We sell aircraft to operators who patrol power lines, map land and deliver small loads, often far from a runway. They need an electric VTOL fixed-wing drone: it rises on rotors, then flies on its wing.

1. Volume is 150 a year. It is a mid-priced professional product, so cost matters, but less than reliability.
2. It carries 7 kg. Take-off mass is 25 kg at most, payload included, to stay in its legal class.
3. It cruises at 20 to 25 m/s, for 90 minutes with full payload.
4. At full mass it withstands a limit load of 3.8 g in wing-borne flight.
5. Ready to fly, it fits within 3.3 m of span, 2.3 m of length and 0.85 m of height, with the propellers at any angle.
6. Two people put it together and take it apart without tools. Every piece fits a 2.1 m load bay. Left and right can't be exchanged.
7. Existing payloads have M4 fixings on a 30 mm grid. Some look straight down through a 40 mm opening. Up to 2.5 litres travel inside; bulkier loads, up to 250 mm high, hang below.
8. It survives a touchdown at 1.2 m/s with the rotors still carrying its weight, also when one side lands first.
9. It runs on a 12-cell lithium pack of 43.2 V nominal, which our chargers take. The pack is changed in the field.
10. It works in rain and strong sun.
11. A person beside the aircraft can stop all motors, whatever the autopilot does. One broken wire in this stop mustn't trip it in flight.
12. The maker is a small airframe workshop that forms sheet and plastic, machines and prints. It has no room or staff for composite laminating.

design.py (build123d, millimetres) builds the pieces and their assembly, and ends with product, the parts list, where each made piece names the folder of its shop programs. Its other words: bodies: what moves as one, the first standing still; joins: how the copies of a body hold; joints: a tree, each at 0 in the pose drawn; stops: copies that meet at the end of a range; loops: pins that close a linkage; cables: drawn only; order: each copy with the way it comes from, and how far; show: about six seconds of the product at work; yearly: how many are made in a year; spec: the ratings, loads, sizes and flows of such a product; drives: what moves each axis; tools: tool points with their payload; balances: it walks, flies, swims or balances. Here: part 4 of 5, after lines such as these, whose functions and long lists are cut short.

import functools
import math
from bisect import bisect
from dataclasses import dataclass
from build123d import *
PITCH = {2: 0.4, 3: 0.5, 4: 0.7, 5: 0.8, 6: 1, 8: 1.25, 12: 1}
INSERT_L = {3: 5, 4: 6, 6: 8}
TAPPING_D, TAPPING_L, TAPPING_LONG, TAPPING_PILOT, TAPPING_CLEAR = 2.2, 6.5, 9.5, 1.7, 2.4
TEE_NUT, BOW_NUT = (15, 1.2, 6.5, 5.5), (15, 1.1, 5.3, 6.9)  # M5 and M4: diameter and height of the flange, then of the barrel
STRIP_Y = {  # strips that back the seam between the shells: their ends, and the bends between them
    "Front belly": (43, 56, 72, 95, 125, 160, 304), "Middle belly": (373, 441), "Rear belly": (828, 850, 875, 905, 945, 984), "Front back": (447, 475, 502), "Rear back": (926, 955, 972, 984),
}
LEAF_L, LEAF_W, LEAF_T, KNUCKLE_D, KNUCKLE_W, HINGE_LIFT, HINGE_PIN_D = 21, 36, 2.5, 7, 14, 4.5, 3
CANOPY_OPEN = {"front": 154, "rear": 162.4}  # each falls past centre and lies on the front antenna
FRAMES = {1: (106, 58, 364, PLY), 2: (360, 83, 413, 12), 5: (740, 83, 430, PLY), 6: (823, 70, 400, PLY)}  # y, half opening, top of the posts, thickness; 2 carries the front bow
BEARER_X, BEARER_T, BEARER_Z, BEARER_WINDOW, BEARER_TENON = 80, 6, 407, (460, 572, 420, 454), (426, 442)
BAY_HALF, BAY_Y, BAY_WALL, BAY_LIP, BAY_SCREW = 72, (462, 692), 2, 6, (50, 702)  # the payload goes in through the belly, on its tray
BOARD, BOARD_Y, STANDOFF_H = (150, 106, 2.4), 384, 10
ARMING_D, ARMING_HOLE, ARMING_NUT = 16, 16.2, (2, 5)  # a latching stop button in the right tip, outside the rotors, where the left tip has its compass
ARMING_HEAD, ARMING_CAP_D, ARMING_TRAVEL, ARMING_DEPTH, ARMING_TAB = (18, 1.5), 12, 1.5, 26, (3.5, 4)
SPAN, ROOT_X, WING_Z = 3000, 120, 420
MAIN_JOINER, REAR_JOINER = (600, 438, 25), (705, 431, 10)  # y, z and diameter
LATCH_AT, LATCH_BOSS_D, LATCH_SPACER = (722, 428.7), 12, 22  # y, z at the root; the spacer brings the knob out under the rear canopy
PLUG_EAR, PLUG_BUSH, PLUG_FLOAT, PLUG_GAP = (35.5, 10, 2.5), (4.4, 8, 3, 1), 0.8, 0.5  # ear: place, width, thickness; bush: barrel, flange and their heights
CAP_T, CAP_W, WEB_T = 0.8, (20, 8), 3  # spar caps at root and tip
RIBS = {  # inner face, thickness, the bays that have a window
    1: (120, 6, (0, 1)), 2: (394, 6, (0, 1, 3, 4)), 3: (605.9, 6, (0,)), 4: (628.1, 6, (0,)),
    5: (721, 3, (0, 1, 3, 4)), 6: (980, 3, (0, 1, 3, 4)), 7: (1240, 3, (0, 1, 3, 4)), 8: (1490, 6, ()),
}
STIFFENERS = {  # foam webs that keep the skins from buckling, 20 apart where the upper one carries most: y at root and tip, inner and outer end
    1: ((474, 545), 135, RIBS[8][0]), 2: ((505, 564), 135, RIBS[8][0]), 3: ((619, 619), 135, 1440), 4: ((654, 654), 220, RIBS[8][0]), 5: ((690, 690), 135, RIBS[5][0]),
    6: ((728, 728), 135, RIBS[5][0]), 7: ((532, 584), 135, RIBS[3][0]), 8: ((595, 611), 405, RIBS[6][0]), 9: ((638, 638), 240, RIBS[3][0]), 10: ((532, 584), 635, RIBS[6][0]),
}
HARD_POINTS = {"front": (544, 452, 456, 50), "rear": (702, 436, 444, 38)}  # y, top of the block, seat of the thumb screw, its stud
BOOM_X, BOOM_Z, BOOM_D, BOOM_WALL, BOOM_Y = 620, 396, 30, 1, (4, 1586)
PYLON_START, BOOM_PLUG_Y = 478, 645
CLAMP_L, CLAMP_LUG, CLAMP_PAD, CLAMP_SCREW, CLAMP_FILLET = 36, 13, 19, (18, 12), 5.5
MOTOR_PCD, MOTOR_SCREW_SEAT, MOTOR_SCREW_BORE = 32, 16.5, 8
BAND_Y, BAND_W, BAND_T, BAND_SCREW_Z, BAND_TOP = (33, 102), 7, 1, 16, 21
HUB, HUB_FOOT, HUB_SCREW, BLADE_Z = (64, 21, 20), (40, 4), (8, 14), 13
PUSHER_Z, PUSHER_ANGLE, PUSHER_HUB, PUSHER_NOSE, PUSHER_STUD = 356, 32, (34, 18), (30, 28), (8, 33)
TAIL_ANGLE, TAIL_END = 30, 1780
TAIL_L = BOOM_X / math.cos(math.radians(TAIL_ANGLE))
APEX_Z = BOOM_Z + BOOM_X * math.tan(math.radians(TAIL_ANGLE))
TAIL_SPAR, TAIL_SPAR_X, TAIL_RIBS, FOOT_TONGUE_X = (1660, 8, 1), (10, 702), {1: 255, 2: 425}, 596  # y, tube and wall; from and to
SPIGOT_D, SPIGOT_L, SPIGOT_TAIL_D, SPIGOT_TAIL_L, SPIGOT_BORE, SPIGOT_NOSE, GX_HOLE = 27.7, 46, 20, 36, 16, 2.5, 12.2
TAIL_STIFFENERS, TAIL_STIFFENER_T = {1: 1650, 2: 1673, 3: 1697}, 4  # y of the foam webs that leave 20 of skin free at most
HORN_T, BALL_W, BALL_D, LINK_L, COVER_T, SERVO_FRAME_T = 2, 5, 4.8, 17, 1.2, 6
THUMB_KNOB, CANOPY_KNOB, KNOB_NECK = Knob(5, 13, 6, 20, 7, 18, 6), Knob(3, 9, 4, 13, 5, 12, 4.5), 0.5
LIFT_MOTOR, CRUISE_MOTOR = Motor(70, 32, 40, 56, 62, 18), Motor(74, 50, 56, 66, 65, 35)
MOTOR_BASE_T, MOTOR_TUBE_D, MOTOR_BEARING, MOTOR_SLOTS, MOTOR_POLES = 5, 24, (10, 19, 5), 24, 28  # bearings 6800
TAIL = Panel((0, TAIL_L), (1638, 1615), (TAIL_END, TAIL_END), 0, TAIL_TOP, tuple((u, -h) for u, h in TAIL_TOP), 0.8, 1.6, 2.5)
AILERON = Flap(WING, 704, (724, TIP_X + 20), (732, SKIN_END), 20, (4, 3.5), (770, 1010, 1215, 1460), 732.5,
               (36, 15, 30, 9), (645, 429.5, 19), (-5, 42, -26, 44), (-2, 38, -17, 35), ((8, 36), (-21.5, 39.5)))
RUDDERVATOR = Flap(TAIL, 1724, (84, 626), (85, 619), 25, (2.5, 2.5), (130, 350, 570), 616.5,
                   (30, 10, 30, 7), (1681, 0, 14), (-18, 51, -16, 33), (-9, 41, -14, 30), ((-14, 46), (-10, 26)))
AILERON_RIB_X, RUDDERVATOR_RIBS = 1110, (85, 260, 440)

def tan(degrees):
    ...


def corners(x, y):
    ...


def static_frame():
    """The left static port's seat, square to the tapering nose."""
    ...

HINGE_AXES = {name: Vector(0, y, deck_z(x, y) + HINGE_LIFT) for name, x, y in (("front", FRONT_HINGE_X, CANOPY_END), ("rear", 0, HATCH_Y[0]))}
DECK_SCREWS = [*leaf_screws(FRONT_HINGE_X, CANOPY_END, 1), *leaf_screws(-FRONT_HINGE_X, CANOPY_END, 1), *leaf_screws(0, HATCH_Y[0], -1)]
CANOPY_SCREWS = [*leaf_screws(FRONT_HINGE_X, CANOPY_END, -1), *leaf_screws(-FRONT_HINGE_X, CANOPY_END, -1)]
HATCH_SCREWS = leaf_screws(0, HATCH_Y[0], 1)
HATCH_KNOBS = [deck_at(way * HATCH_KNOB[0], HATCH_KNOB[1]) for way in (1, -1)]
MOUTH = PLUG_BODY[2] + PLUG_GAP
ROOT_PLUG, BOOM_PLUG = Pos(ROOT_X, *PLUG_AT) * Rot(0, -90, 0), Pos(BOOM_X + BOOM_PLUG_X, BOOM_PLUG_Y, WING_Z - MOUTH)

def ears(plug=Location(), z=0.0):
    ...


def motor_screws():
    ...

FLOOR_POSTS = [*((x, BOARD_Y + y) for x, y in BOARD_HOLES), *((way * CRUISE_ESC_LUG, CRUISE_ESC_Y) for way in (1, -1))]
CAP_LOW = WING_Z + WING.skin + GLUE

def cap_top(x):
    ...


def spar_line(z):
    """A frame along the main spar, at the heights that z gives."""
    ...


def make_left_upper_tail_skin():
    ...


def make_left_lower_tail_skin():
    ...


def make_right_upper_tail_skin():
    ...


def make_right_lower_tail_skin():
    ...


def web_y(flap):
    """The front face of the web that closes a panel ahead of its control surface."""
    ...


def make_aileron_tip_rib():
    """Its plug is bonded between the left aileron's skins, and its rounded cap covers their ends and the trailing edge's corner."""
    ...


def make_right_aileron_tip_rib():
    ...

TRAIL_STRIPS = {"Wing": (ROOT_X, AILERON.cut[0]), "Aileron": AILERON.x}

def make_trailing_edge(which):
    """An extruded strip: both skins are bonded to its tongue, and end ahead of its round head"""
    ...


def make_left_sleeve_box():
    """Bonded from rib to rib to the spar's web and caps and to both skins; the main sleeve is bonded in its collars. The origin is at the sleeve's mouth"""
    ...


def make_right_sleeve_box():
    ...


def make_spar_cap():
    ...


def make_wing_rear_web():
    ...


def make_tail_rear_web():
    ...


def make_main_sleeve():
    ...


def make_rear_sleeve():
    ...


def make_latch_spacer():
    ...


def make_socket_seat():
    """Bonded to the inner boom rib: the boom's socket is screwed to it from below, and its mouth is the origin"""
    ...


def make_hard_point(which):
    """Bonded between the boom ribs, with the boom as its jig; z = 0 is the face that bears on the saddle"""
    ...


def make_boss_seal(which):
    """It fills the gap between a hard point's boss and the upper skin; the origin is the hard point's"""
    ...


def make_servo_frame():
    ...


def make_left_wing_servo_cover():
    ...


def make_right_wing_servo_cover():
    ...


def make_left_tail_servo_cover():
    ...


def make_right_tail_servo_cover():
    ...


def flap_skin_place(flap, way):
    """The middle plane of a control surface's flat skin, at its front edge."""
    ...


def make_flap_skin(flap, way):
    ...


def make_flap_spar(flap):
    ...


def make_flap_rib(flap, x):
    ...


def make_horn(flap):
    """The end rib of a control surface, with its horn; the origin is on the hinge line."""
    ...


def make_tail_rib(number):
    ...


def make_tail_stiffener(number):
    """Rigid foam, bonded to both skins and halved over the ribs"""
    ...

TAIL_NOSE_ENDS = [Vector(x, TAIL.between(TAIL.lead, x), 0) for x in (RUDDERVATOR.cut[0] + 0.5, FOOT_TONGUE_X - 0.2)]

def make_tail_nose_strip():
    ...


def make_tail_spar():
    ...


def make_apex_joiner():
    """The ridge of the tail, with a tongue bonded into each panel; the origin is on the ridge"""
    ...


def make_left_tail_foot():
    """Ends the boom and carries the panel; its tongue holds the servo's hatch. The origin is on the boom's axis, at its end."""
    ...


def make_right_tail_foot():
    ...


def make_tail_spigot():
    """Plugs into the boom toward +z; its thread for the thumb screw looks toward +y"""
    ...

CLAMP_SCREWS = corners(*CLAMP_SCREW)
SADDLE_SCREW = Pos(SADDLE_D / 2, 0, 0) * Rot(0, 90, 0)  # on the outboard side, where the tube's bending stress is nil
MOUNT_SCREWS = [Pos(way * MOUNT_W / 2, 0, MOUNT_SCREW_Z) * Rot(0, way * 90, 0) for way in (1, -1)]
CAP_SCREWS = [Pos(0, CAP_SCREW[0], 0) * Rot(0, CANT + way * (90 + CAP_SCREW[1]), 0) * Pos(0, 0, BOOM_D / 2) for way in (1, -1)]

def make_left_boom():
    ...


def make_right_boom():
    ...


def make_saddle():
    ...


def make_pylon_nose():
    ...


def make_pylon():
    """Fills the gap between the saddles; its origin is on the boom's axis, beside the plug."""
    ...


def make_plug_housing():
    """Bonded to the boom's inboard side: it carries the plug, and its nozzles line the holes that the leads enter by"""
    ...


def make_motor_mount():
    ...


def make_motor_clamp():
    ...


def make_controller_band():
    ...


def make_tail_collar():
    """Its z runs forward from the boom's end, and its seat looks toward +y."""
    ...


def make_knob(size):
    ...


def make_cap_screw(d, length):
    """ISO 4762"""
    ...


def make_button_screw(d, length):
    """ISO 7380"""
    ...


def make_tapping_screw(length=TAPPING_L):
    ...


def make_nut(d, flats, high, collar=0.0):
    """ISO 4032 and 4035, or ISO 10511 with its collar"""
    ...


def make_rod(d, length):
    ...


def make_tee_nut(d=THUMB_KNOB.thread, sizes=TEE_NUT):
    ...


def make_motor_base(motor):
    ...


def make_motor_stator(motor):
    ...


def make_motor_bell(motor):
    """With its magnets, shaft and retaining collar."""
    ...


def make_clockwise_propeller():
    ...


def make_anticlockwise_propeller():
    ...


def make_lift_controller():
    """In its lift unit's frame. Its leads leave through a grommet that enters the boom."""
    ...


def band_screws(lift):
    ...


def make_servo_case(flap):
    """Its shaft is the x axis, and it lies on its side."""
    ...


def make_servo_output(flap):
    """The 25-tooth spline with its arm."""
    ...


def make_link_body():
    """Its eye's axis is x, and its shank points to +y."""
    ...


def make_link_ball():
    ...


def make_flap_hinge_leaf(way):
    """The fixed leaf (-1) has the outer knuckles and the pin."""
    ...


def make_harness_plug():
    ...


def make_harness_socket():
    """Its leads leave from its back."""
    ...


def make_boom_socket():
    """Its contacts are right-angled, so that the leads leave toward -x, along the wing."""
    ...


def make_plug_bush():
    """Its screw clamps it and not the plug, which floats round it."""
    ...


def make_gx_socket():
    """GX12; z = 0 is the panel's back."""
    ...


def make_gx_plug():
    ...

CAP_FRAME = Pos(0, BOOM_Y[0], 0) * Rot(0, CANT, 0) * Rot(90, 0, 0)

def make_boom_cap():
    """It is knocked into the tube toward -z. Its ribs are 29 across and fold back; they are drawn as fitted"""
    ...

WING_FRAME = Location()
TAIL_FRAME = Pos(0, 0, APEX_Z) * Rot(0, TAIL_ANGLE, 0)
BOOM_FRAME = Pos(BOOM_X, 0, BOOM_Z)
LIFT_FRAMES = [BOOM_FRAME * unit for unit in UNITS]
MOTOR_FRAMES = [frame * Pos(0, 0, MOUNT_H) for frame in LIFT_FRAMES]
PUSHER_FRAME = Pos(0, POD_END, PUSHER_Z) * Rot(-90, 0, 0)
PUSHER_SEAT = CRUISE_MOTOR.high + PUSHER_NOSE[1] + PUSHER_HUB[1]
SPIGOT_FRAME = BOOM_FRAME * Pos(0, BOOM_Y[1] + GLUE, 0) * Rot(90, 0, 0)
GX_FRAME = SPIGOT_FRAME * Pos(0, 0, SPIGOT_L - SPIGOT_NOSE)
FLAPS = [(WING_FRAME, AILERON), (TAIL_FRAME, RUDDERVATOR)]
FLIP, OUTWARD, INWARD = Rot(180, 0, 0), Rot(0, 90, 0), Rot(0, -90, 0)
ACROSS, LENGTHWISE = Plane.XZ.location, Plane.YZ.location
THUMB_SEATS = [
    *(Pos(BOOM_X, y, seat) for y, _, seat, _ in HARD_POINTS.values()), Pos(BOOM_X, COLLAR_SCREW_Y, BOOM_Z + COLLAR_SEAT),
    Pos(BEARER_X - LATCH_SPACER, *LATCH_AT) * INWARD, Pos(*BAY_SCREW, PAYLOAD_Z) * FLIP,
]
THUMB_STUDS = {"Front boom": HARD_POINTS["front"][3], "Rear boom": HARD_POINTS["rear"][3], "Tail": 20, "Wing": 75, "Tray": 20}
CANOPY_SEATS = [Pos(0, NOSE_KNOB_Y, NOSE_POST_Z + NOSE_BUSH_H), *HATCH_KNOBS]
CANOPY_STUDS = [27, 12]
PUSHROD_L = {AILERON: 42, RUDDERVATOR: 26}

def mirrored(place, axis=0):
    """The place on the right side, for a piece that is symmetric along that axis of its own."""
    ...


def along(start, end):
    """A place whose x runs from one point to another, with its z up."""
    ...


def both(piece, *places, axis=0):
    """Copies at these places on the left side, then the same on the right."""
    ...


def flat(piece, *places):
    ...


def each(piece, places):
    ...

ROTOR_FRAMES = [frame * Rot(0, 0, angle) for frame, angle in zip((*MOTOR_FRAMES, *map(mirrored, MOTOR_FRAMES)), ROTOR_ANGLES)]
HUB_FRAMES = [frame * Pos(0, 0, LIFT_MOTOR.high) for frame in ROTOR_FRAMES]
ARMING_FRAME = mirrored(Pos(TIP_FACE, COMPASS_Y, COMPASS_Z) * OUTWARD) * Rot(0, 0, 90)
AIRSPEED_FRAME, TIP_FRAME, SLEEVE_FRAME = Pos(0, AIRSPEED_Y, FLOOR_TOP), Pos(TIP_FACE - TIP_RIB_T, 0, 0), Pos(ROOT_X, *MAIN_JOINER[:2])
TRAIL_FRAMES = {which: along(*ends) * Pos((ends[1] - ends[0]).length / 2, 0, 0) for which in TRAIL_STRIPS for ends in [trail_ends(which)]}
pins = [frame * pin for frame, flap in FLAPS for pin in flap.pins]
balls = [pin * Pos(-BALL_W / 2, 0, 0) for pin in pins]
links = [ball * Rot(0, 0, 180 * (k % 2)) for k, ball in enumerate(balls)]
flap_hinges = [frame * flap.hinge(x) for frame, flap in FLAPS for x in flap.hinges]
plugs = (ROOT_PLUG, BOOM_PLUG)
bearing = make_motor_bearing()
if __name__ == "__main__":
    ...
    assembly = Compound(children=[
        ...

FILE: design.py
        *flat(make_spar_cap(), spar_line(lambda x: CAP_LOW + CAP_T / 2), spar_line(lambda x: cap_top(x) - CAP_T / 2)),  # Spar cap
        *flat(make_wing_rear_web(), Pos(0, web_y(AILERON) + WEB_T / 2, 0) * ACROSS),  # Wing rear web
        *both(make_main_sleeve(), SLEEVE_FRAME * OUTWARD),  # Main sleeve
        SLEEVE_FRAME * make_left_sleeve_box(),  # Left sleeve box-1
        mirrored(SLEEVE_FRAME) * make_right_sleeve_box(),  # Right sleeve box-1
        *both(make_rear_sleeve(), Pos(ROOT_X, *REAR_JOINER[:2]) * OUTWARD),  # Rear sleeve
        *both(make_hard_point("front"), Pos(BOOM_X, HARD_POINTS["front"][0], WING_Z)),  # Front hard point
        *both(make_hard_point("rear"), Pos(BOOM_X, HARD_POINTS["rear"][0], WING_Z)),  # Rear hard point
        *both(make_boss_seal("front"), Pos(BOOM_X, HARD_POINTS["front"][0], WING_Z)),  # Front boss seal
        *both(make_boss_seal("rear"), Pos(BOOM_X, HARD_POINTS["rear"][0], WING_Z)),  # Rear boss seal
        *both(make_tee_nut(), Pos(ROOT_X + RIBS[1][1], *LATCH_AT) * OUTWARD),  # Latch nut
        *both(make_socket_seat(), BOOM_PLUG * Pos(0, 0, MOUTH), axis=1),  # Socket seat
        *both(make_harness_socket(), ROOT_PLUG * Pos(0, 0, MOUTH)),  # Harness socket
        *both(make_boom_socket(), BOOM_PLUG * Pos(0, 0, MOUTH), axis=1),  # Boom socket
        *both(make_harness_plug(), *plugs),  # Harness plug
        *both(make_plug_bush(), *(ear for plug in plugs for ear in ears(plug))),  # Plug bush
        *both(make_tapping_screw(TAPPING_LONG), *(ear for plug in plugs for ear in ears(plug, sum(PLUG_BUSH[2:])))),  # Plug screw
        *both(make_tapping_screw(TAPPING_LONG), *(ear * FLIP for plug in plugs for ear in ears(plug, MOUTH + PLUG_EAR[2]))),  # Socket screw
        *flat(make_servo_frame(), Pos(0, 0, CAP_LOW + SERVO_FRAME_T / 2)),  # Servo frame
        AILERON.shaft * make_left_wing_servo_cover(),  # Left wing servo cover-1
        mirrored(AILERON.shaft) * make_right_wing_servo_cover(),  # Right wing servo cover-1
        *flat(make_servo_case(AILERON), AILERON.shaft),  # Aileron servo case
        *both(make_servo_output(AILERON), AILERON.shaft, axis=1),  # Aileron servo output
        *flat(make_flap_skin(AILERON, 1), flap_skin_place(AILERON, 1)),  # Aileron upper skin
        *flat(make_flap_skin(AILERON, -1), flap_skin_place(AILERON, -1)),  # Aileron lower skin
        *flat(make_flap_spar(AILERON), Pos(0, AILERON.hinge_y + AILERON.gap[1] + WEB_T / 2, 0) * ACROSS),  # Aileron spar
        *flat(make_flap_rib(AILERON, AILERON_RIB_X), Pos(AILERON_RIB_X + WEB_T / 2, 0, 0) * LENGTHWISE),  # Aileron middle rib
        TIP_FRAME * make_aileron_tip_rib(),  # Aileron tip rib-1
        mirrored(TIP_FRAME) * make_right_aileron_tip_rib(),  # Right aileron tip rib-1
        *both(make_trailing_edge("Aileron"), TRAIL_FRAMES["Aileron"]),  # Aileron trailing edge
        *flat(make_horn(AILERON), AILERON.frame * Pos(HORN_T / 2, 0, 0) * LENGTHWISE),  # Aileron horn
        *both(make_rod(3, PUSHROD_L[AILERON]), balls[0] * Pos(0, (AILERON.hinge_y - AILERON.output[0] - PUSHROD_L[AILERON]) / 2, 0) * Rot(90, 0, 0)),  # Aileron pushrod
        TAIL_FRAME * TAIL.parting * make_left_upper_tail_skin(),  # Left upper tail skin-1
        TAIL_FRAME * TAIL.parting * make_left_lower_tail_skin(),  # Left lower tail skin-1
        mirrored(TAIL_FRAME * TAIL.parting) * make_right_upper_tail_skin(),  # Right upper tail skin-1
        mirrored(TAIL_FRAME * TAIL.parting) * make_right_lower_tail_skin(),  # Right lower tail skin-1
        Pos(0, TAIL_END, APEX_Z) * make_apex_joiner(),  # Apex joiner-1
        TAIL_FRAME * Pos(TAIL_L, BOOM_Y[1], 0) * make_left_tail_foot(),  # Left tail foot-1
        mirrored(TAIL_FRAME * Pos(TAIL_L, BOOM_Y[1], 0)) * make_right_tail_foot(),  # Right tail foot-1
        *both(make_tail_spar(), TAIL_FRAME * Pos(TAIL_SPAR_X[0], TAIL_SPAR[0], 0) * OUTWARD),  # Tail spar
        *flat(make_tail_nose_strip(), TAIL_FRAME * along(*TAIL_NOSE_ENDS)),  # Tail nose strip
        *flat(make_tail_rib(1), TAIL_FRAME * Pos(TAIL_RIBS[1] + WEB_T / 2, 0, 0) * LENGTHWISE),  # Tail rib 1
        *flat(make_tail_rib(2), TAIL_FRAME * Pos(TAIL_RIBS[2] + WEB_T / 2, 0, 0) * LENGTHWISE),  # Tail rib 2
        *flat(make_tail_stiffener(1), TAIL_FRAME * Pos(0, TAIL_STIFFENERS[1], 0) * ACROSS),  # Tail stiffener 1
        *flat(make_tail_stiffener(2), TAIL_FRAME * Pos(0, TAIL_STIFFENERS[2], 0) * ACROSS),  # Tail stiffener 2
        *flat(make_tail_stiffener(3), TAIL_FRAME * Pos(0, TAIL_STIFFENERS[3], 0) * ACROSS),  # Tail stiffener 3
        *flat(make_tail_rear_web(), TAIL_FRAME * Pos(0, web_y(RUDDERVATOR) + WEB_T / 2, 0) * ACROSS),  # Tail rear web
        *both(make_tail_spigot(), SPIGOT_FRAME),  # Tail spigot
        *both(make_gx_socket(), GX_FRAME),  # Tail socket
        *both(make_nut(12, 14, 2), GX_FRAME * Pos(0, 0, SPIGOT_NOSE)),  # Tail socket nut
        *both(make_gx_plug(), GX_FRAME),  # Tail plug
        TAIL_FRAME * RUDDERVATOR.shaft * make_left_tail_servo_cover(),  # Left tail servo cover-1
        mirrored(TAIL_FRAME * RUDDERVATOR.shaft) * make_right_tail_servo_cover(),  # Right tail servo cover-1
        *flat(make_servo_case(RUDDERVATOR), TAIL_FRAME * RUDDERVATOR.shaft),  # Ruddervator servo case
        *both(make_servo_output(RUDDERVATOR), TAIL_FRAME * RUDDERVATOR.shaft, axis=1),  # Ruddervator servo output
        *flat(make_flap_skin(RUDDERVATOR, 1), TAIL_FRAME * flap_skin_place(RUDDERVATOR, 1)),  # Ruddervator upper skin
        *flat(make_flap_skin(RUDDERVATOR, -1), TAIL_FRAME * flap_skin_place(RUDDERVATOR, -1)),  # Ruddervator lower skin
        *flat(make_flap_spar(RUDDERVATOR), TAIL_FRAME * Pos(0, RUDDERVATOR.hinge_y + RUDDERVATOR.gap[1] + WEB_T / 2, 0) * ACROSS),  # Ruddervator spar
        *flat(make_flap_rib(RUDDERVATOR, RUDDERVATOR_RIBS[0]), *(TAIL_FRAME * Pos(x + WEB_T / 2, 0, 0) * LENGTHWISE for x in RUDDERVATOR_RIBS)),  # Ruddervator rib
        *flat(make_horn(RUDDERVATOR), TAIL_FRAME * RUDDERVATOR.frame * Pos(HORN_T / 2, 0, 0) * LENGTHWISE),  # Ruddervator horn
        *both(make_rod(3, PUSHROD_L[RUDDERVATOR]), balls[2] * Pos(0, (RUDDERVATOR.hinge_y - RUDDERVATOR.output[0] - PUSHROD_L[RUDDERVATOR]) / 2, 0) * Rot(90, 0, 0)),  # Ruddervator pushrod
        *both(make_flap_hinge_leaf(-1), *flap_hinges),  # Pinned hinge fixed leaf
        *both(make_flap_hinge_leaf(1), *flap_hinges),  # Pinned hinge moving leaf
        *both(make_link_body(), *links),  # Ball link body
        *both(make_nut(3, 5.5, 1.5), *(link * Pos(0, LINK_L, 0) * Rot(-90, 0, 0) for link in links)),  # Jam nut
        *both(make_link_ball(), *balls),  # Ball link ball
        *both(make_cap_screw(2, 10), *(pin * Pos(-BALL_W, 0, 0) * INWARD for pin in pins)),  # Link screw
        *both(make_nut(2, 4, 1.6, 0.6), *(pin * Pos(HORN_T, 0, 0) * OUTWARD for pin in pins)),  # Link nut
        *both(make_tapping_screw(), *(frame * lug * Pos(0, 0, 1) for frame, flap in FLAPS for lug in flap.lugs)),  # Servo screw
        *both(make_tapping_screw(), *(frame * place for frame, flap in FLAPS for place in flap.cover_screws)),  # Cover screw
        BOOM_FRAME * make_left_boom(),  # Left boom-1
        mirrored(BOOM_FRAME) * make_right_boom(),  # Right boom-1
        *both(make_boom_cap(), BOOM_FRAME * CAP_FRAME),  # Boom cap
        *both(make_tapping_screw(), *(BOOM_FRAME * screw for screw in CAP_SCREWS)),  # Cap screw
        *both(make_saddle(), *(BOOM_FRAME * Pos(0, y, 0) for y, *_ in HARD_POINTS.values()), axis=1),  # Saddle
        *both(make_pylon_nose(), BOOM_FRAME * Pos(0, PYLON_START, 0)),  # Pylon nose
        *both(make_pylon(), BOOM_FRAME * Pos(0, BOOM_PLUG_Y, 0)),  # Pylon
        *both(make_plug_housing(), BOOM_FRAME * Pos(0, BOOM_PLUG_Y, 0), axis=1),  # Plug housing
        *both(make_tail_collar(), BOOM_FRAME * Pos(0, BOOM_Y[1], 0) * Rot(90, 0, 0)),  # Tail collar
        *both(make_knob(THUMB_KNOB), *THUMB_SEATS),  # Thumb knob
        *both(make_rod(5, THUMB_STUDS["Front boom"]), THUMB_SEATS[0] * Pos(0, 0, THUMB_KNOB.stud_in)),  # Front boom stud
        *both(make_rod(5, THUMB_STUDS["Rear boom"]), THUMB_SEATS[1] * Pos(0, 0, THUMB_KNOB.stud_in)),  # Rear boom stud
        *both(make_rod(5, THUMB_STUDS["Tail"]), THUMB_SEATS[2] * Pos(0, 0, THUMB_KNOB.stud_in)),  # Tail stud
        *both(make_rod(5, THUMB_STUDS["Wing"]), THUMB_SEATS[3] * Pos(0, 0, THUMB_KNOB.stud_in)),  # Wing stud
        *both(make_latch_spacer(), Pos(BEARER_X, *LATCH_AT) * INWARD),  # Latch spacer
        *both(make_rod(5, THUMB_STUDS["Tray"]), THUMB_SEATS[4] * Pos(0, 0, THUMB_KNOB.stud_in)),  # Tray stud
        *both(make_motor_mount(), *LIFT_FRAMES),  # Motor mount
        *both(make_motor_clamp(), *LIFT_FRAMES),  # Motor clamp
        *both(make_cap_screw(3, 20), *(frame * Pos(x, y, -CLAMP_LUG) * FLIP for frame in LIFT_FRAMES for x, y in CLAMP_SCREWS)),  # Clamp screw
        *both(make_button_screw(3, 6), *(BOOM_FRAME * Pos(0, y, 0) * SADDLE_SCREW for y, *_ in HARD_POINTS.values())),  # Locating screw

        *both(make_button_screw(3, 8), *(frame * screw for frame in LIFT_FRAMES for screw in MOUNT_SCREWS)),  # Mount screw
        *both(make_motor_base(LIFT_MOTOR), *MOTOR_FRAMES),  # Lift motor base
        *both(make_motor_stator(LIFT_MOTOR), *MOTOR_FRAMES),  # Lift motor stator
        *both(bearing, *(frame * Pos(0, 0, z) for frame in MOTOR_FRAMES for z in (2, LIFT_MOTOR.bell_top - MOTOR_BEARING[2]))),  # Lift motor bearing
        *each(make_motor_bell(LIFT_MOTOR), ROTOR_FRAMES),  # Lift motor bell
        *both(make_button_screw(4, 8), *(frame * Pos(x, y, MOTOR_SCREW_SEAT) * FLIP for frame in LIFT_FRAMES for x, y in motor_screws())),  # Motor screw
        *each(make_clockwise_propeller(), HUB_FRAMES[::3]),  # Clockwise propeller
        *each(make_anticlockwise_propeller(), HUB_FRAMES[1:3]),  # Anticlockwise propeller
        *each(make_button_screw(3, 8), [frame * Pos(x, y, HUB_FOOT[1]) for frame in HUB_FRAMES for x, y in corners(*HUB_SCREW)]),  # Propeller screw
        *both(make_lift_controller(), *LIFT_FRAMES),  # Lift controller
        *both(make_controller_band(), *(frame * Pos(0, y, 0) for frame in LIFT_FRAMES for y in BAND_Y)),  # Controller band
        *both(make_button_screw(3, 6), *(frame * place for frame in LIFT_FRAMES for place in band_screws(BAND_T))),  # Band screw
    ])


# ---------------------------------------------------------------- product

CARBON, PRINTED, PAINTED, LACQUERED = "#262728 plastic", "#222324 plastic", "#1e1e20 paint", "#262728 paint"
ANODISED, RED = "#1e1e20 anodised aluminium", "#c41414 anodised aluminium"
HARD_ANODISED, PRIMED = "#55564f anodised aluminium", "#b5a642 paint"
PUSH_BUTTON = "panel push button 16 mm, latching, flush, two gold-plated break contacts and a green ring lamp"
CONTACTS = "4 power contacts of 4.5 at 11 pitch (45 A, 90 A for a minute) and 16 x 5 A, removable crimp contacts"
FLOATING_PLUG = f"floating blind-mate plug, {CONTACTS}"
SIDES = ((1, "Left"), (2, "Right"))
ROTORS = ("front left rotor", "rear left rotor", "front right rotor", "rear right rotor")
PROPELLERS = ("Clockwise propeller-1", "Anticlockwise propeller-1", "Anticlockwise propeller-2", "Clockwise propeller-2")


def made(material, finish, *names, **more):
    return {name: {"folder": name.lower().replace(" ", "_"), "material": material, "finish": finish, **more} for name in names}


def handed(*names):
    return [f"{side} {name}" for name in names for _, side in SIDES]


def standard(size, *names, **more):
    return {name: {"bought": size, **more} for name in names}


def unit(title, name, material, grams, finish="black plastic", threads=()):
    return {name: {"bought": title, "material": material, "grams": grams, "finish": finish, **({"threads": list(threads)} if threads else {})}}


def thread(d, start, end, male=False, pitch=None):
    return {"male": male, "d": d, "pitch": pitch or PITCH[d], "from": list(start), "to": list(end)}


def motor_pieces(title, name, motor, grams, shaft_threads):
    base_threads = [thread(4, (x, y, 0), (x, y, MOTOR_BASE_T)) for x, y in motor_screws()]
    return {**unit(title, f"{name} base", "aluminium 6061-T6", grams[0], ANODISED, base_threads), **unit(title, f"{name} stator", "copper", grams[1], "copper"),
            **unit(title, f"{name} bearing", "bearing steel 100Cr6", 5, "steel"), **unit(title, f"{name} bell", "aluminium 6061-T6", grams[2], ANODISED, shaft_threads)}


def servo_pieces(title, name, grams):
    return {**unit(title, f"{name} servo case", "aluminium 6061-T6", grams, ANODISED), **unit(title, f"{name} servo output", "aluminium 6061-T6", 2, ANODISED)}


PIECES = {
    **made("PC", CARBON, *handed("pod shell", "upper tail skin", "lower tail skin"), "Front canopy", "Rear canopy", "Ruddervator upper skin", "Ruddervator lower skin"),
    **made("PC", "clear", "Camera window"),
    **made("PC", CARBON, *(f"{which} strip" for which in STRIP_Y), *(f"{which} trailing edge" for which in TRAIL_STRIPS)),
    **made("aluminium 5052-H32", LACQUERED, *handed("upper wing skin", "lower wing skin")),  # stretch-formed
    **made("aluminium 5052-H32", LACQUERED, "Aileron upper skin", "Aileron lower skin"),
    **made("PA12", PRINTED, *handed("root fairing", "wing servo cover", "tail servo cover", "tail foot"), "Nose block", "Nose bush", "Antenna plate", "Latch bar", "Air scoop",
           "Bow pad", "Bow backing", "Front hinge inner leaf", "Front hinge outer leaf", "Rear hinge inner leaf", "Rear hinge outer leaf", "Apex joiner", "Pylon", "Pylon nose", "Tray cradle",
           *handed("canopy ledge"), "Canopy arch", "Bay frame", "Joiner tip", "Socket seat", "Plug housing", *handed("sleeve box"),
           "Tip rib", "Right tip rib", "Aileron tip rib", "Right aileron tip rib"),
    **made("plywood", "birch", "Frame 3", *(f"Frame {k}" for k in FRAMES), *(f"Wing rib {k}" for k in RIBS), *(f"Tail rib {k}" for k in TAIL_RIBS),
           "Floor", "Wing bearer", "Spar web", "Servo frame"),
    **made("spruce", "spruce", "Tail nose strip"),
    **made("foam", "grey foam", *(f"Stiffener {k}" for k in STIFFENERS), *(f"Tail stiffener {k}" for k in TAIL_STIFFENERS)),  # rigid closed-cell PVC of 80 kg/m3, routed
    **made("plywood", PAINTED, "Wing rear web", "Tail rear web", "Aileron spar", "Aileron middle rib", "Ruddervator spar", "Ruddervator rib", "Payload tray"),
    **made("phenolic laminate", PRINTED, "Firewall", "Avionics tray", "Aileron horn", "Ruddervator horn"),
    **made("aluminium 7075-T6", HARD_ANODISED, "Main joiner", "Rear joiner"),
    **made("aluminium 6061-T6", HARD_ANODISED, "Main sleeve", "Rear sleeve"),
    **made("aluminium 7075-T6", PRIMED, "Spar cap"),
    **made("aluminium 6061-T6", PRIMED, "Nose tube", "Tail spar"),
    **made("aluminium 6061-T6", "aluminium", "Tail spigot", "Latch spacer", "Latch cam"),
    **made("aluminium 6061-T6", ANODISED, *handed("boom"), "Front hard point", "Rear hard point", "Saddle", "Tail collar", "Motor mount", "Motor clamp"),
    **made("aluminium 6061-T6", RED, "Thumb knob", "Canopy knob"),
    **made("aluminium 7075-T6", ANODISED, "Landing bow"),
    **made("aluminium 5052-H32", ANODISED, "Controller band"),
    **made("FR4", "green plastic", "Power board"),
    **motor_pieces("brushless outrunner lift motor 6218, 170 rpm/V, 44.4 V, 80 A peak", "Lift motor", LIFT_MOTOR, (45, 210, 115),
                   [thread(3, (x, y, LIFT_MOTOR.high), (x, y, LIFT_MOTOR.high - 6)) for x, y in corners(*HUB_SCREW)]),
    **motor_pieces("brushless outrunner cruise motor 6535, 200 rpm/V, 44.4 V, 60 A peak", "Cruise motor", CRUISE_MOTOR, (55, 330, 185),
                   [thread(PUSHER_STUD[0], (0, 0, PUSHER_SEAT - 2), (0, 0, CRUISE_MOTOR.high + PUSHER_NOSE[1] + PUSHER_STUD[1]), True)]),
    **servo_pieces("digital metal-gear servo 36 x 15 x 30, 7.4 V, 2.2 N m", "Aileron", 36),
    **servo_pieces("digital metal-gear servo 30 x 10 x 30, 7.4 V, 1.1 N m", "Ruddervator", 24),
    **unit("carbon propeller 23.5 x 8, clockwise", "Clockwise propeller", "PA6-GF30", 68, CARBON),
    **unit("carbon propeller 23.5 x 8, anticlockwise", "Anticlockwise propeller", "PA6-GF30", 68, CARBON),
    **unit("carbon pusher propeller 18 x 12", "Pusher propeller", "PA6-GF30", 52, CARBON),
    **unit("brushless speed controller 12S 80 A, for a 30 mm tube", "Lift controller", "aluminium 6061-T6", 110, ANODISED,
           [thread(3, place.position, (place * Pos(0, 0, -6)).position) for place in band_screws(0)]),
    **unit("brushless speed controller 12S 80 A", "Cruise controller", "aluminium 6061-T6", 95, ANODISED),
    # 60 cells of 71 g (5 Ah, 60 A, as Molicel's P50B) and 290 g of holders, copper, fuses and sleeve: 1080 Wh, 237 Wh/kg
    **unit("lithium-ion battery pack 12S5P of 21700 power cells, 43.2 V 25 Ah, 300 A, 450 A for 10 s, two outputs with 150 A slow fuses, protection circuit and thermistor", "Battery", "ABS", 4550, "#30343a plastic"),
    **unit("hook-and-loop strap 25", "Battery strap", "fabric", 12, "black fabric"),
    **unit("QS8 anti-spark socket, 150 A, 300 A for a minute", "Battery socket", "PA6", 24),
    **unit("QS8 plug for a board, 150 A, 300 A for a minute", "Battery plug", "PA6", 18),
    **unit(f"blind-mate socket, {CONTACTS}", "Harness socket", "PA6", 30),
    **unit(f"right-angle blind-mate socket, {CONTACTS}", "Boom socket", "PA6", 32),
    **unit(FLOATING_PLUG, "Harness plug", "PA6", 26),
    **unit(FLOATING_PLUG, "Plug bush", "brass C360", 0.6, "nickel"),
    **unit("keyed payload socket, 2 x 15 A and 4 signal contacts", "Payload socket", "PA6", 6),
    **unit("GX12 panel socket, 3 pins", "Tail socket", "zinc", 7, "nickel", [thread(12, (0, 0, 0), (0, 0, 9.5), True)]),
    **unit("GX12 panel nut M12 x 1", "Tail socket nut", "brass C360", 1, "nickel", [thread(12, (0, 0, 0), (0, 0, 2))]),
    **unit("GX12 cable plug, 3 pins", "Tail plug", "zinc", 11, "nickel", [thread(12, (0, 0, 5), (0, 0, 9.5))]),
    **unit("VTOL autopilot with IMU, barometer and 14 outputs, 5 V", "Autopilot", "ABS", 60, "#44474c plastic"),
    **unit("self-adhesive damping foam 4", "Damping pad", "foam", 2, "grey foam"),
    **unit("GNSS receiver, 5 V", "Satellite receiver", "ABS", 18),
    **unit("three-axis CAN compass, 5 V", "Compass", "ABS", 5),
    **unit("control receiver 2.4 GHz, 5 V", "Control receiver", "ABS", 14),
    **unit("telemetry radio 868 MHz, 5 V", "Telemetry radio", "ABS", 24),
    **unit(PUSH_BUTTON, "Arming button body", "stainless steel 304", 13, "blackened steel", [thread(ARMING_D, (0, 0, 0), (0, 0, -ARMING_D), True, 1)]),
    **unit(PUSH_BUTTON, "Arming button cap", "stainless steel 304", 1.5, "blackened steel"),
    **unit(PUSH_BUTTON, "Arming button nut", "brass C360", 2.8, "nickel", [thread(ARMING_D, *((0, 0, -z) for z in ARMING_NUT), pitch=1)]),
    **unit("air data sensor with differential pressure cell and barometer in a sealed static chamber, CAN, 5 V", "Airspeed sensor", "ABS", 8),
    **unit("flush static port with a 3 mm barb", "Static port", "aluminium 6061-T6", 0.4, ANODISED),
    **{name: unit("bead of black polyurethane sealant", name, "rubber", 0.1, "black rubber")[name] for name in ("Front boss seal", "Rear boss seal")},
    **unit("pitot tube 4 x 50", "Pitot tube", "aluminium 6061-T6", 2, ANODISED),
    **unit("helical GNSS antenna, M6 stud", "Satellite antenna", "ABS", 22, threads=[thread(6, (0, 0, 0), (0, 0, -INSERT_L[6]), True)]),
    **unit("stub antenna 868 MHz, M6 stud", "Telemetry antenna", "ABS", 18, threads=[thread(6, (0, 0, 0), (0, 0, -INSERT_L[6]), True)]),
    **unit("eye bolt M4 x 6", "Balancing eye", "stainless steel 304", 4, "steel", [thread(4, (0, 0, 0), (0, 0, -INSERT_L[4]), True)]),
    **unit("domed ribbed tube plug 30 x 1", "Boom cap", "LDPE", 8),
    **{name: unit("round-flange tee nut M5 x 5.5, without prongs", name, "mild steel S235", 2, "zinc steel", [thread(5, (0, 0, TEE_NUT[1]), (0, 0, -TEE_NUT[3]))])[name] for name in ("Latch nut", "Tray nut")},
    **unit("round-flange tee nut M4 x 8, without prongs", "Bow nut", "mild steel S235", 2, "zinc steel", [thread(4, (0, 0, BOW_NUT[1]), (0, 0, -BOW_NUT[3]))]),
    **unit("single-wave spring washer 8 x 3.2 x 0.15, free height 1.1, 10 N at 0.7", "Wave washer", "spring steel", 0.05, "blackened steel"),
    **unit("hexagon standoff M3 x 10, tapped through", "Standoff", "brass C360", 1.6, "brass", [thread(3, (0, 0, STANDOFF_H), (0, 0, 0))]),
    **unit("pinned nylon hinge 16 x 26", "Pinned hinge fixed leaf", "PA6", 0.3),
    **unit("pinned nylon hinge 16 x 26", "Pinned hinge moving leaf", "PA6", 0.2),
    **unit("ball link M3, bore 2", "Ball link body", "PA6-GF30", 0.5, threads=[thread(3, (0, LINK_L, 0), (0, LINK_L - 9.5, 0))]),
    **unit("ball link M3, bore 2", "Ball link ball", "brass C360", 0.4, "brass"),
    # Screws in metal threads get medium thread locker, but none that touches PC; the thumb screws' studs have a nylon locking patch. Neither is drawn
    **standard("ISO7380 M3x6", "Board screw", "Tray screw", "Locating screw", "Band screw", finish="blackened steel"),
    **standard("ISO7380 M3x8", "Hinge screw", "Floor screw", "Propeller screw", finish="blackened steel"),
    **standard("ISO7380 M4x8", "Firewall screw", "Motor screw", finish="blackened steel"),
    **standard("ISO7380 M4x20", "Bow screw", finish="blackened steel"),
    **standard("ISO4762 M2x10", "Link screw", finish="blackened steel"),
    **standard("ISO4762 M3x20", "Clamp screw", finish="blackened steel"),
    **standard(f"TAPPING {TAPPING_D}x{TAPPING_L}", "Servo screw", "Cover screw", finish="blackened steel"),
    **standard(f"TAPPING {TAPPING_D}x{TAPPING_L}", "Cap screw", finish="stainless steel"),
    **standard(f"TAPPING {TAPPING_D}x{TAPPING_LONG}", "Tip screw", finish="stainless steel"),
    **standard(f"TAPPING {TAPPING_D}x{TAPPING_LONG}", "Plug screw", "Socket screw"),
    **standard("ISO7380 M3x8", "Mount screw"),
    **standard("ISO4032 M3", "Cam nut"),
    **standard("ISO10511 M2", "Link nut"),
    **standard("ISO4035 M3", "Jam nut", finish="blackened steel"),
    **standard("ISO10511 M3", "Hinge nut"),
    **standard("ISO7040 M8", "Pusher nut", finish="blackened steel"),
    **standard("ISO7089 M8", "Pusher washer", finish="blackened steel"),
    **standard(f"ISO2338 {HINGE_PIN_D}x{LEAF_W}", "Hinge pin"),
    **{f"Insert M{d}": {"bought": f"INSERT M{d}x{length}"} for d, length in INSERT_L.items()},
    **{name: {"bought": f"ROD M3x{length}"} for name, length in zip(("Nose stud", "Canopy stud", "Aileron pushrod", "Ruddervator pushrod"), (*CANOPY_STUDS, *PUSHROD_L.values()))},
    **{f"{name} stud": {"bought": f"ROD M5x{length}"} for name, length in THUMB_STUDS.items()},
}


def some(name, *numbers):
    return [f"{name}-{k}" for k in numbers]


def upto(name, count):
    return some(name, *range(1, count + 1))


def share(name, side, count, start=0, stop=None):
    """One side's copies of a piece that each side has `count` of."""
    return some(name, *range((side - 1) * count + 1, side * count + 1))[start:stop]


def on_side(side, *names):
    return [f"{name}-{side}" for name in names]


def join(kind, first, *others):
    return [[first, other, kind] for other in others]


def way(place, local=(0, 0, 1)):
    return list((place * Pos(*local)).position - place.position)


def put(copies, towards, travel):
    return {"put": [copies] if isinstance(copies, str) else list(copies), "from": list(towards), "travel": travel}


def put_by(copy, *path):
    return {"put": [copy], "path": [list(move) for move in path]}


def group(name, first, *steps):
    return {"group": name, "steps": [{"put": [first] if isinstance(first, str) else first}, *steps]}


UP, DOWN, AFT, AHEAD, LEFT, RIGHT = (0, 0, 1), (0, 0, -1), (0, 1, 0), (0, -1, 0), (1, 0, 0), (-1, 0, 0)
SHELLS = ("Left pod shell-1", "Right pod shell-1")
POD_FRAMES, STRIPS = [f"Frame {k}-1" for k in (3, *FRAMES)], [f"{which} strip-1" for which in STRIP_Y]
AVIONICS = ["Damping pad-1", "Satellite receiver-1", "Control receiver-1", "Telemetry radio-1"]
bodies, joins, joints, loops, drives, order = {"frame": []}, [], [], [], [], []


def hinge(name, on, moves, place, local=(0, 0, 1), **more):
    joints.append({"name": name, "type": "hinge", "on": on, "moves": moves, "at": list(place.position), "axis": way(place, local), **more})


def knob_group(knob, stud, place, *more):
    """A stud is locked in its knob with adhesive."""
    joins.append([knob, stud, "glue"])
    return group(knob, knob, *(put(copy, way(place, DOWN), 60) for copy in (stud, *more)))


def sided(place, side):
    return place if side == 1 else mirrored(place)


def plug_steps(side, k, mating):
    """A side's root (0) or boom (1) plug goes on with its bushes, and is screwed down."""
    bushes, screws = (share(part, side, 4, 2 * k, 2 * k + 2) for part in ("Plug bush", "Plug screw"))
    return [put([share("Harness plug", side, 2)[k], *bushes], mating, 20), put(screws, mating, 20)]


def socket_steps(side, k, mouth):
    return [put(on_side(side, "Harness socket", "Boom socket")[k], mouth, 35), put(share("Socket screw", side, 4, 2 * k, 2 * k + 2), mouth, 25)]


# The pod: joiners and bearers are squared up in the chassis first, and shells and fairings are then slid on over them
# "glue" is structural adhesive, but peelable foam tape under the avionics and the sensors; the knurled inserts are melted in, not pressed
for inside in (*POD_FRAMES, *STRIPS, "Firewall-1", "Nose block-1", "Antenna plate-1", "Latch bar-1", "Canopy arch-1", "Bay frame-1", *upto("Bow backing", 2)):
    joins += join("glue", inside, *SHELLS)
joins += join("glue", *SHELLS) + join("glue", "Floor-1", *POD_FRAMES, *upto("Bow backing", 2), "Bay frame-1", *upto("Tray nut", 2), "Airspeed sensor-1", "Payload socket-1")
joins += join("glue", "Tray cradle-1", *upto("Wing bearer", 2)) + join("glue", "Avionics tray-1", *AVIONICS) + join("glue", "Main joiner-1", "Antenna plate-1", *upto("Joiner tip", 2))
joins += join("glue", "Damping pad-1", "Autopilot-1") + join("glue", "Nose block-1", "Pitot tube-1") + join("solder", "Power board-1", *upto("Battery plug", 2))
joins += join("press", "Tray cradle-1", *upto("Insert M3", 2)) + join("press", "Latch bar-1", "Insert M6-2") + join("press", "Antenna plate-1", "Insert M6-1", "Insert M4-1")
joins += join("glue", "Frame 1-1", STRIPS[0]) + join("glue", "Payload tray-1", "Camera window-1")
for k, frame in ((1, "Frame 2-1"), (2, "Frame 6-1")):
    joins += join("glue", f"Bow backing-{k}", *share("Bow nut", k, 4), frame)
    order += [group(f"backing {k}", f"Bow backing-{k}", put(share("Bow nut", k, 4), UP, 12))]
order += [
    group("cradle", "Tray cradle-1", put(upto("Insert M3", 2), UP, 12)), group("board", "Power board-1", put(upto("Battery plug", 2), UP, 10)),
    group("antenna plate", "Antenna plate-1", put(["Insert M6-1", "Insert M4-1"], UP, 12)),
    group("wing box", "Main joiner-1", put("@antenna plate", LEFT, 430), put("Wing bearer-1", LEFT, 330), put("Wing bearer-2", RIGHT, 330), put("Rear joiner-1", LEFT, 10), put("Rear joiner-2", RIGHT, 10)),
    group("chassis", "Floor-1", put("Frame 3-1", AHEAD, 365), put(["Frame 1-1", "Frame 2-1", "Frame 6-1", "Bay frame-1"], DOWN, 115), put(STRIPS[0], DOWN, 30),
          put(["Airspeed sensor-1", "Payload socket-1", *upto("Tray nut", 2), *upto("Standoff", len(FLOOR_POSTS))], UP, 120), put(upto("Floor screw", len(FLOOR_POSTS)), DOWN, 20), put(["@board", "Cruise controller-1"], UP, 140),
          put(upto("Board screw", len(FLOOR_POSTS)), UP, 140), put_by("@wing box", (0, 6, 0), (0, 0, 70)), put("Frame 5-1", DOWN, 135), put_by("@cradle", (0, -175, 0), (0, 0, 70))),
]
CRUISE_MOTOR_PARTS = [*on_side(1, "Cruise motor base", "Cruise motor stator", "Cruise motor bell"), *upto("Cruise motor bearing", 2)]
order += [
    group("firewall", "Firewall-1", put(CRUISE_MOTOR_PARTS, AFT, 10), put(upto("Firewall screw", 4), AHEAD, 12)),
    group("nose", "Nose block-1", put("Pitot tube-1", AHEAD, 60)), group("latch bar", "Latch bar-1", put("Insert M6-2", UP, 14)),
    {"put": [SHELLS[1]]},
    put("Right canopy ledge-1", LEFT, 60), put([*STRIPS[1:], "Canopy arch-1"], LEFT, 210), *(put(f"@{name}", LEFT, 210) for name in ("backing 1", "backing 2", "nose", "latch bar", "firewall")),
    put("@chassis", LEFT, 520), group("left shell", SHELLS[0], put("Left canopy ledge-1", RIGHT, 110)), put("@left shell", LEFT, 410),
]
for (side, title), outward in zip(SIDES, (LEFT, RIGHT)):
    fairing, joiners = f"{title} root fairing-1", ["Main joiner-1", f"Rear joiner-{side}"]
    joins += join("glue", SHELLS[side - 1], fairing, f"{title} canopy ledge-1", *on_side(side, "Air scoop", "Wing bearer", "Static port")) + join("glue", fairing, *joiners)
    joins += join("glue", f"Wing bearer-{side}", fairing, "Frame 3-1", "Frame 5-1", *joiners)
    order += [put([fairing, f"Air scoop-{side}"], outward, 330), put(f"Joiner tip-{side}", outward, 15), *socket_steps(side, 0, outward), put(f"Static port-{side}", way(sided(static_frame(), side)), 15)]
order += [
    put(upto("Bow pad", 2), DOWN, 10), put(upto("Landing bow", 2), DOWN, 10), put(upto("Bow screw", 8), DOWN, 25),
    put(["Satellite antenna-1", "Telemetry antenna-1", "Balancing eye-1"], UP, 12),
]

bodies["arming button"] = ["Arming button cap-1"]
joints.append({"name": "arming button", "type": "slide", "on": "frame", "moves": "arming button", "at": list(ARMING_FRAME.position), "axis": way(ARMING_FRAME, DOWN), "range": [0, ARMING_TRAVEL]})

# Rotors and pusher, all driven directly
for k, (name, place, propeller) in enumerate(zip(ROTORS, ROTOR_FRAMES, PROPELLERS), 1):
    bodies[name] = [f"Lift motor bell-{k}", propeller, *share("Propeller screw", k, 4)]
    hinge(name, "frame", name, place)
    drives.append({"joint": name, "by": on_side(k, "Lift motor stator", "Lift motor bell"), "rated": 2.4, "peak": 4.4, "speed": 39000})
bodies["pusher"] = on_side(1, "Cruise motor bell", "Pusher propeller", "Pusher washer", "Pusher nut")
hinge("pusher", "frame", "pusher", PUSHER_FRAME)
drives.append({"joint": "pusher", "by": on_side(1, "Cruise motor stator", "Cruise motor bell"), "rated": 1.9, "peak": 2.8, "speed": 48000})

SERVO_TORQUE, SERVO_SPEED = {AILERON: 2.2, RUDDERVATOR: 1.1}, 400


def control_surface(side, title, flap):
    """Bodies, joints and drive of one surface; gives the steps that build it and those that fit it to its panel."""
    tail = flap is RUDDERVATOR
    kind, panel, first = ("Ruddervator", "tail", 2) if tail else ("Aileron", "wing", 0)
    name = f"{title} {kind}".lower()

    def at(place):
        return sided((TAIL_FRAME if tail else WING_FRAME) * place, side)

    upper, lower, spar, horn, case, output, rod = on_side(side, *(f"{kind} {part}" for part in ("upper skin", "lower skin", "spar", "horn", "servo case", "servo output", "pushrod")))
    ribs = share("Ruddervator rib", side, 3) if tail else [f"Aileron middle rib-{side}"]
    edges = [] if tail else [f"Aileron trailing edge-{side}", ("Aileron tip rib-1", "Right aileron tip rib-1")[side - 1]]
    fixed, moving = (share(f"Pinned hinge {leaf} leaf", side, 7, *((4, 7) if tail else (0, 4))) for leaf in ("fixed", "moving"))
    links, balls, screws, nuts, jam_nuts = (share(part, side, 4, first, first + 2) for part in ("Ball link body", "Ball link ball", "Link screw", "Link nut", "Jam nut"))
    bodies[name] = [upper, lower, spar, horn, *ribs, *edges, *moving, balls[1], screws[1], nuts[1]]
    bodies[f"{name} servo arm"] = [output, balls[0], screws[0], nuts[0]]
    bodies[f"{name} rod"] = [rod, *links, *jam_nuts]
    joins.extend(join("glue", upper, *(edges or [lower]), spar, horn, *ribs, *moving) + join("glue", lower, *edges, spar, horn, *ribs) + join("glue", f"{title} upper {panel} skin-1", *fixed))
    hinge(name, "frame", name, at(flap.frame), LEFT, range=[-flap.throw, flap.throw])
    hinge(f"{name} servo", "frame", f"{name} servo arm", at(flap.shaft), LEFT)
    hinge(f"{name} rod", f"{name} servo arm", f"{name} rod", at(flap.pins[0] * Pos(-BALL_W / 2, 0, 0)), LEFT)
    loops.append({"between": [f"{name} rod", name], "at": list(at(flap.pins[1] * Pos(-BALL_W / 2, 0, 0)).position), "axis": way(at(flap.frame), LEFT)})
    lever = (flap.frame.position - flap.pins[1].position).length / flap.output[2]
    drives.append({"joint": name, "by": [case, output], "rated": round(SERVO_TORQUE[flap] * lever / 3, 1), "peak": round(SERVO_TORQUE[flap] * lever, 1), "speed": round(SERVO_SPEED / lever)})

    above, below, chordwise = way(at(flap.hinge(flap.horn_x))), way(at(flap.shaft), DOWN), way(at(flap.hinge(flap.horn_x)), AFT)
    inboard, outboard = (way(at(flap.frame), (sense if side == 1 else -sense, 0, 0)) for sense in (-1, 1))
    cover = f"{title} {panel} servo cover-1"
    build = [
        group(name, lower, put(spar, above, 20), put(horn, outboard if tail else inboard, 10), put(ribs, way(at(flap.frame)), 20), put([*fixed, *moving, *edges[:1]], above, 10), put(upper, above, 10),
              *(put(cap, outboard, 10) for cap in edges[1:])),
        group(f"{name} servo", cover, put([case, output], way(at(flap.shaft)), 30), put(share("Servo screw", side, 4, first, first + 2), way(at(flap.shaft)), 15)),
        group(f"{name} rod", rod, put(jam_nuts[0], AHEAD, 12), put(jam_nuts[1], AFT, 12), put([links[0], balls[0]], AHEAD, 12), put([links[1], balls[1]], AFT, 12)),
    ]
    fit = [
        put(f"@{name}", chordwise, 90), put(f"@{name} servo", below, 30),
        *(put(screw, way(at(place)), 12) for screw, place in zip(share("Cover screw", side, 8, 2 * first), flap.cover_screws)),
        put(f"@{name} rod", inboard, 10), put(screws, inboard, 12), put(nuts, outboard, 6),
    ]
    return build, fit


# Each wing is built up in its lower skin, slid on the joiners and drawn tight through the rear opening
for (side, title), outward, inward in zip(SIDES, (LEFT, RIGHT), (RIGHT, LEFT)):
    upper, lower = (f"{title} {skin} wing skin-1" for skin in ("upper", "lower"))
    ribs, caps, sleeves = on_side(side, *(f"Wing rib {k}" for k in RIBS)), share("Spar cap", side, 2), on_side(side, "Main sleeve", "Rear sleeve")
    web, rear_web, edge, nut, bay = on_side(side, "Spar web", "Wing rear web", "Wing trailing edge", "Latch nut", "Servo frame")
    tip, box, seals = ("Tip rib-1", "Right tip rib-1")[side - 1], f"{title} sleeve box-1", on_side(side, "Front boss seal", "Rear boss seal")
    hard_points, stiffeners = on_side(side, "Front hard point", "Rear hard point"), on_side(side, *(f"Stiffener {k}" for k in STIFFENERS))
    tube, seat, spacer = on_side(side, "Nose tube", "Socket seat", "Latch spacer")
    joins += join("glue", upper, edge, *ribs, tube, *stiffeners, caps[1], rear_web, *seals) + join("glue", lower, edge, *ribs, tube, *stiffeners, caps[0], rear_web, bay) + join("glue", web, *caps, *ribs[:-1])
    joins += join("glue", ribs[0], *sleeves, nut) + join("glue", ribs[1], sleeves[0]) + join("glue", ribs[2], seat, *hard_points) + join("glue", ribs[3], *hard_points)
    joins += join("glue", box, sleeves[0], web, *caps, *ribs[:2], upper, lower) + [[seal, point, "glue"] for seal, point in zip(seals, hard_points)]
    build, fit = control_surface(side, title, AILERON)
    latch = share("Thumb knob", side, 5)[3]
    joins += join("glue", spacer, latch) + join("glue", tip, "Compass-1") * (side == 1)
    order += [
        *build, group(f"{title} root rib", ribs[0], put(nut, outward, 20)), group("compass", tip, put("Compass-1", inward, 10)) if side == 1 else
        group("stop", tip, put(on_side(1, "Arming button body", "Arming button cap"), outward, 30), put("Arming button nut-1", inward, 30)),
        group(f"{title} wing", lower, put([caps[0], bay], UP, 20), put(web, UP, 20), put(box, UP, 45), put(ribs[1:], UP, 45), put(f"@{title} root rib", UP, 45), put([*hard_points, seat, tube], UP, 45),
              put([rear_web, edge, *stiffeners], UP, 45), put(caps[1], UP, 10), put(sleeves, inward, 290), put(upper, UP, 30), {"put": seals, "in_place": "poured"},
              *plug_steps(side, 0, inward), *socket_steps(side, 1, DOWN),
              put("@compass" if side == 1 else "@stop", outward, 40), put(share("Tip screw", side, 2), outward, 12), *fit),
        put(f"@{title} wing", outward, 320), knob_group(latch, f"Wing stud-{side}", sided(THUMB_SEATS[3], side), spacer), put_by(f"@{latch}", Vector(inward) * 68, (0, 0, 50)),
    ]

# Each boom takes its fittings over its ends, then its lift units; their leads are drawn through, and their contacts clicked into the plug. Two thumb screws draw it up to the wing
for (side, title), outward, inward in zip(SIDES, (LEFT, RIGHT), (RIGHT, LEFT)):
    boom, (cap, nose, pylon, housing, collar) = f"{title} boom-1", on_side(side, "Boom cap", "Pylon nose", "Pylon", "Plug housing", "Tail collar")
    saddles, knobs = share("Saddle", side, 2), share("Thumb knob", side, 5)
    joins += join("glue", boom, *saddles, nose, pylon, housing, collar) + join("press", boom, cap)
    steps = [put(saddles[1], AHEAD, 730), put(saddles[0], AHEAD, 570), put(share("Locating screw", side, 2), outward, 10), put([nose, pylon], UP, 15), put(housing, inward, 15),
             put(collar, AFT, 40), put(cap, AHEAD, 20), *(put(screw, way(sided(place, side)), 10) for screw, place in zip(share("Cap screw", side, 2), CAP_SCREWS))]
    for end, place in enumerate(LIFT_FRAMES):
        k, place = 2 * side - 1 + end, sided(place, side)
        mount, clamp, controller = on_side(k, "Motor mount", "Motor clamp", "Lift controller")
        motor = [*on_side(k, "Lift motor base", "Lift motor stator", "Lift motor bell"), *share("Lift motor bearing", k, 2)]
        flanks = [way(place, (sense if side == 1 else -sense, 0, 0)) for sense in (1, -1)]
        joins += join("clamp", boom, mount, clamp)
        order.append(group(f"lift unit {k}", mount, put(motor, way(place), 10), put(share("Motor screw", k, 4), way(place, DOWN), 25)))
        steps += [put(controller, way(place), 20), put(share("Controller band", k, 2), way(place, DOWN), 40),
                  *(put(share("Band screw", k, 4, 2 * half, 2 * half + 2), flank, 10) for half, flank in enumerate(flanks)),
                  put(f"@lift unit {k}", way(place), 25), put(clamp, way(place, DOWN), 20),
                  *(put(screw, flank, 12) for screw, flank in zip(share("Mount screw", k, 2), flanks)), put(share("Clamp screw", k, 4), way(place, DOWN), 25)]
    order += [group(f"{title} boom", boom, *steps, *plug_steps(side, 1, UP)), put(f"@{title} boom", DOWN, 80)]
    for knob, stud in zip(knobs, on_side(side, "Front boom stud", "Rear boom stud")):
        order += [knob_group(knob, stud, Location()), put(f"@{knob}", UP, 50)]

# The tail is bonded up as one piece, and plugged into both booms from behind
# Each tail plug belongs to its boom's lead: it is drawn out on the lead's spare length and screwed on first
tail_steps = []
for side, title in SIDES:
    place = sided(TAIL_FRAME, side)
    down_span, above, below = way(place, (1 if side == 1 else -1, 0, 0)), way(place), way(place, DOWN)
    upper, lower, foot = (f"{title} {part}-1" for part in ("upper tail skin", "lower tail skin", "tail foot"))
    spar, web, strip, spigot, socket, nut, plug = on_side(side, "Tail spar", "Tail rear web", "Tail nose strip", "Tail spigot", "Tail socket", "Tail socket nut", "Tail plug")
    ribs, stiffeners = on_side(side, "Tail rib 1", "Tail rib 2"), on_side(side, *(f"Tail stiffener {k}" for k in TAIL_STIFFENERS))
    joins += join("glue", spar, "Apex joiner-1", *ribs, foot) + join("glue", foot, spigot) + join("glue", upper, lower)
    for skin in (upper, lower):
        joins += join("glue", skin, "Apex joiner-1", *ribs, *stiffeners, web, strip, foot)
    build, fit = control_surface(side, title, RUDDERVATOR)
    order += [*build, group(f"{title} spigot", spigot, put(socket, AFT, 90), put(nut, AHEAD, 12), put(plug, AHEAD, 12))]
    tail_steps += [put(spar, down_span, 80), put(ribs[0], down_span, 460), put(ribs[1], down_span, 290), put(foot, down_span, 115), put(f"@{title} spigot", AHEAD, 40),
                   put(web, AFT, 80), put(strip, AHEAD, 40), put(stiffeners, above, 20), put(lower, below, 15), put(upper, above, 15), *fit]
order += [group("tail", "Apex joiner-1", *tail_steps), put("@tail", AFT, 85)]
for side, _ in SIDES:
    knob = share("Thumb knob", side, 5)[2]
    order += [knob_group(knob, f"Tail stud-{side}", Location()), put(f"@{knob}", UP, 15)]

# Avionics and pack go in through the front opening, and the canopies close it. Each of the pack's two leads ends in a socket, whose contacts lie deep
order += [group("avionics", "Avionics tray-1", put(AVIONICS, UP, 50), put("Autopilot-1", UP, 50)), put_by("@avionics", (0, -180, 0), (0, 0, 70)), put(upto("Tray screw", 2), UP, 65)]
for k in (1, 2):
    joins += join("press", f"Battery socket-{k}", f"Battery plug-{k}")  # held by its spring contacts, and pulled by hand
joins += join("tie", "Battery-1", *upto("Battery strap", 2)) + join("tie", "Floor-1", *upto("Battery strap", 2))
joins += join("glue", "Front canopy-1", "Nose bush-1")
joins += join("glue", "Hinge pin-1", "Front hinge outer leaf-1") + join("glue", "Hinge pin-2", "Front hinge outer leaf-2") + join("glue", "Hinge pin-3", "Rear hinge outer leaf-1")
DECK_LEAVES = ["Front hinge outer leaf-1", "Front hinge inner leaf-2", "Rear hinge inner leaf-1"]
CANOPIES = {  # skin, its leaves, the numbers of their screws, its pins, its knobs by number, and what rests on their keeper
    "front": ("Front canopy-1", ["Front hinge inner leaf-1", "Front hinge outer leaf-2"], range(7, 11), ["Hinge pin-2"], {"nose knob": 1}, ["Nose bush-1", "Nose block-1"]),
    "rear": ("Rear canopy-1", ["Rear hinge outer leaf-1"], range(11, 13), ["Hinge pin-3"], {"left rear knob": 2, "right rear knob": 3}, ["Rear canopy-1", "Latch bar-1"]),
}
LEAF_SCREWS = [*DECK_SCREWS, *CANOPY_SCREWS, *HATCH_SCREWS]
order += [put(DECK_LEAVES, UP, 10)]
for k, place in enumerate(DECK_SCREWS, 1):
    order += [put(f"Hinge screw-{k}", way(place), 12), put_by(f"Hinge nut-{k}", Vector(way(place)) * -7, (0, -50 if k < 5 else 35, 0), (0, 0, 30))]
order += [put("Battery-1", UP, 150), {"put": upto("Battery strap", 2), "in_place": "threaded"}, put(upto("Battery socket", 2), UP, 130)]
stops, QUARTER_TURN = [], 90
for which, (skin, leaves, numbers, pins, knobs, seat) in CANOPIES.items():
    name, sense, bush = f"{which} canopy", -1 if which == "front" else 1, ["Nose bush-1"] * (which == "front")
    bodies[name] = [skin, *leaves, *pins, *some("Hinge screw", *numbers), *some("Hinge nut", *numbers), *bush, *some("Wave washer", *knobs.values())]
    hinge(name, "frame", name, Pos(HINGE_AXES[which]), (sense, 0, 0), range=[0, CANOPY_OPEN[which]], after=dict.fromkeys(knobs, QUARTER_TURN), holds_by=[f"Latch cam-{min(knobs.values())}", seat[1]])
    stops += [{"joint": name, "at": 0, "between": seat}, {"joint": name, "at": CANOPY_OPEN[which], "between": [skin, "Satellite antenna-1"]}]
    steps = [step for k in numbers for step in (put(f"Hinge screw-{k}", way(LEAF_SCREWS[k - 1]), 12), put(f"Hinge nut-{k}", way(LEAF_SCREWS[k - 1], DOWN), 10))]
    for joint, k in knobs.items():  # each knob stays on its canopy, and lifts it; its wave washer draws the cam up to the keeper
        (knob, washer, nut, cam), stud, place = on_side(k, "Canopy knob", "Wave washer", "Cam nut", "Latch cam"), f"Canopy stud-{k - 1}" if k > 1 else "Nose stud-1", CANOPY_SEATS[k - 1]
        bodies[joint] = [knob, stud, nut, cam]
        hinge(joint, name, joint, place, DOWN, range=[0, QUARTER_TURN], holds_by=[washer, knob])
        stops += [{"joint": joint, "at": end, "between": [cam, seat[1]]} for end in (0, QUARTER_TURN)]
        order.append(knob_group(knob, stud, place))
        steps += [put(washer, way(place), 10), put(f"@{knob}", way(place), 30), put(nut, way(place, DOWN), 10), *[put(cam, way(place, DOWN), 10)] * (which == "front")]
    order.append(group(name, skin, put(leaves + bush, UP, 20), *steps))
order += [
    put_by("@front canopy", (0, -9, 0), (0, 0, 120)), put("@rear canopy", (0, 1, 1), 40) | {"turn": {"at": list(HINGE_AXES["rear"]), "axis": LEFT, "angle": 45}},
    *(put_by(f"Latch cam-{k}", Vector(way(place)) * -10, (0, -260, 0), (0, 0, -110)) for k, place in enumerate(HATCH_KNOBS, 2)),
    group("payload tray", "Payload tray-1", put("Camera window-1", DOWN, 10)), put_by("@payload tray", (0, BAY_LIP + 1, 0), (0, 0, -30)),
]
for side, _ in SIDES:
    knob = share("Thumb knob", side, 5)[4]
    order += [knob_group(knob, f"Tray stud-{side}", FLIP), put(f"@{knob}", DOWN, 25)]
order += [put("Hinge pin-1", LEFT, 70), put("Hinge pin-2", RIGHT, 70), put("Hinge pin-3", LEFT, 125)]

# Propellers go on last
for k, (place, propeller) in enumerate(zip(ROTOR_FRAMES, PROPELLERS), 1):
    order += [put(propeller, way(place), 15), put(share("Propeller screw", k, 4), way(place), 30)]
order += [put("Pusher propeller-1", AFT, 40), put("Pusher washer-1", AFT, 20), put("Pusher nut-1", AFT, 20)]


def cable(d, colour, *route):
    """A lead along straight runs, rounded at each corner."""
    points = [Vector(point) for point in route]
    runs = [(b - a).normalized() for a, b in zip(points, points[1:])]
    through = [(points[0], runs[0])]
    for corner, before, after in zip(points[1:], runs, runs[1:]):
        reach = 3.3 * d * tan(before.get_angle(after) / 2)
        through += [(corner - before * reach, before), (corner + after * reach, after)]
    return {"d": d, "finish": f"{colour} rubber", "through": [["frame", list(point), list(run)] for point, run in (*through, (points[-1], runs[-1]))]}


def pair_of_cables(d, colour, *route):
    """The same lead on the left and on the right."""
    return [cable(d, colour, *((sense * x, y, z) for x, y, z in route)) for sense in (1, -1)]
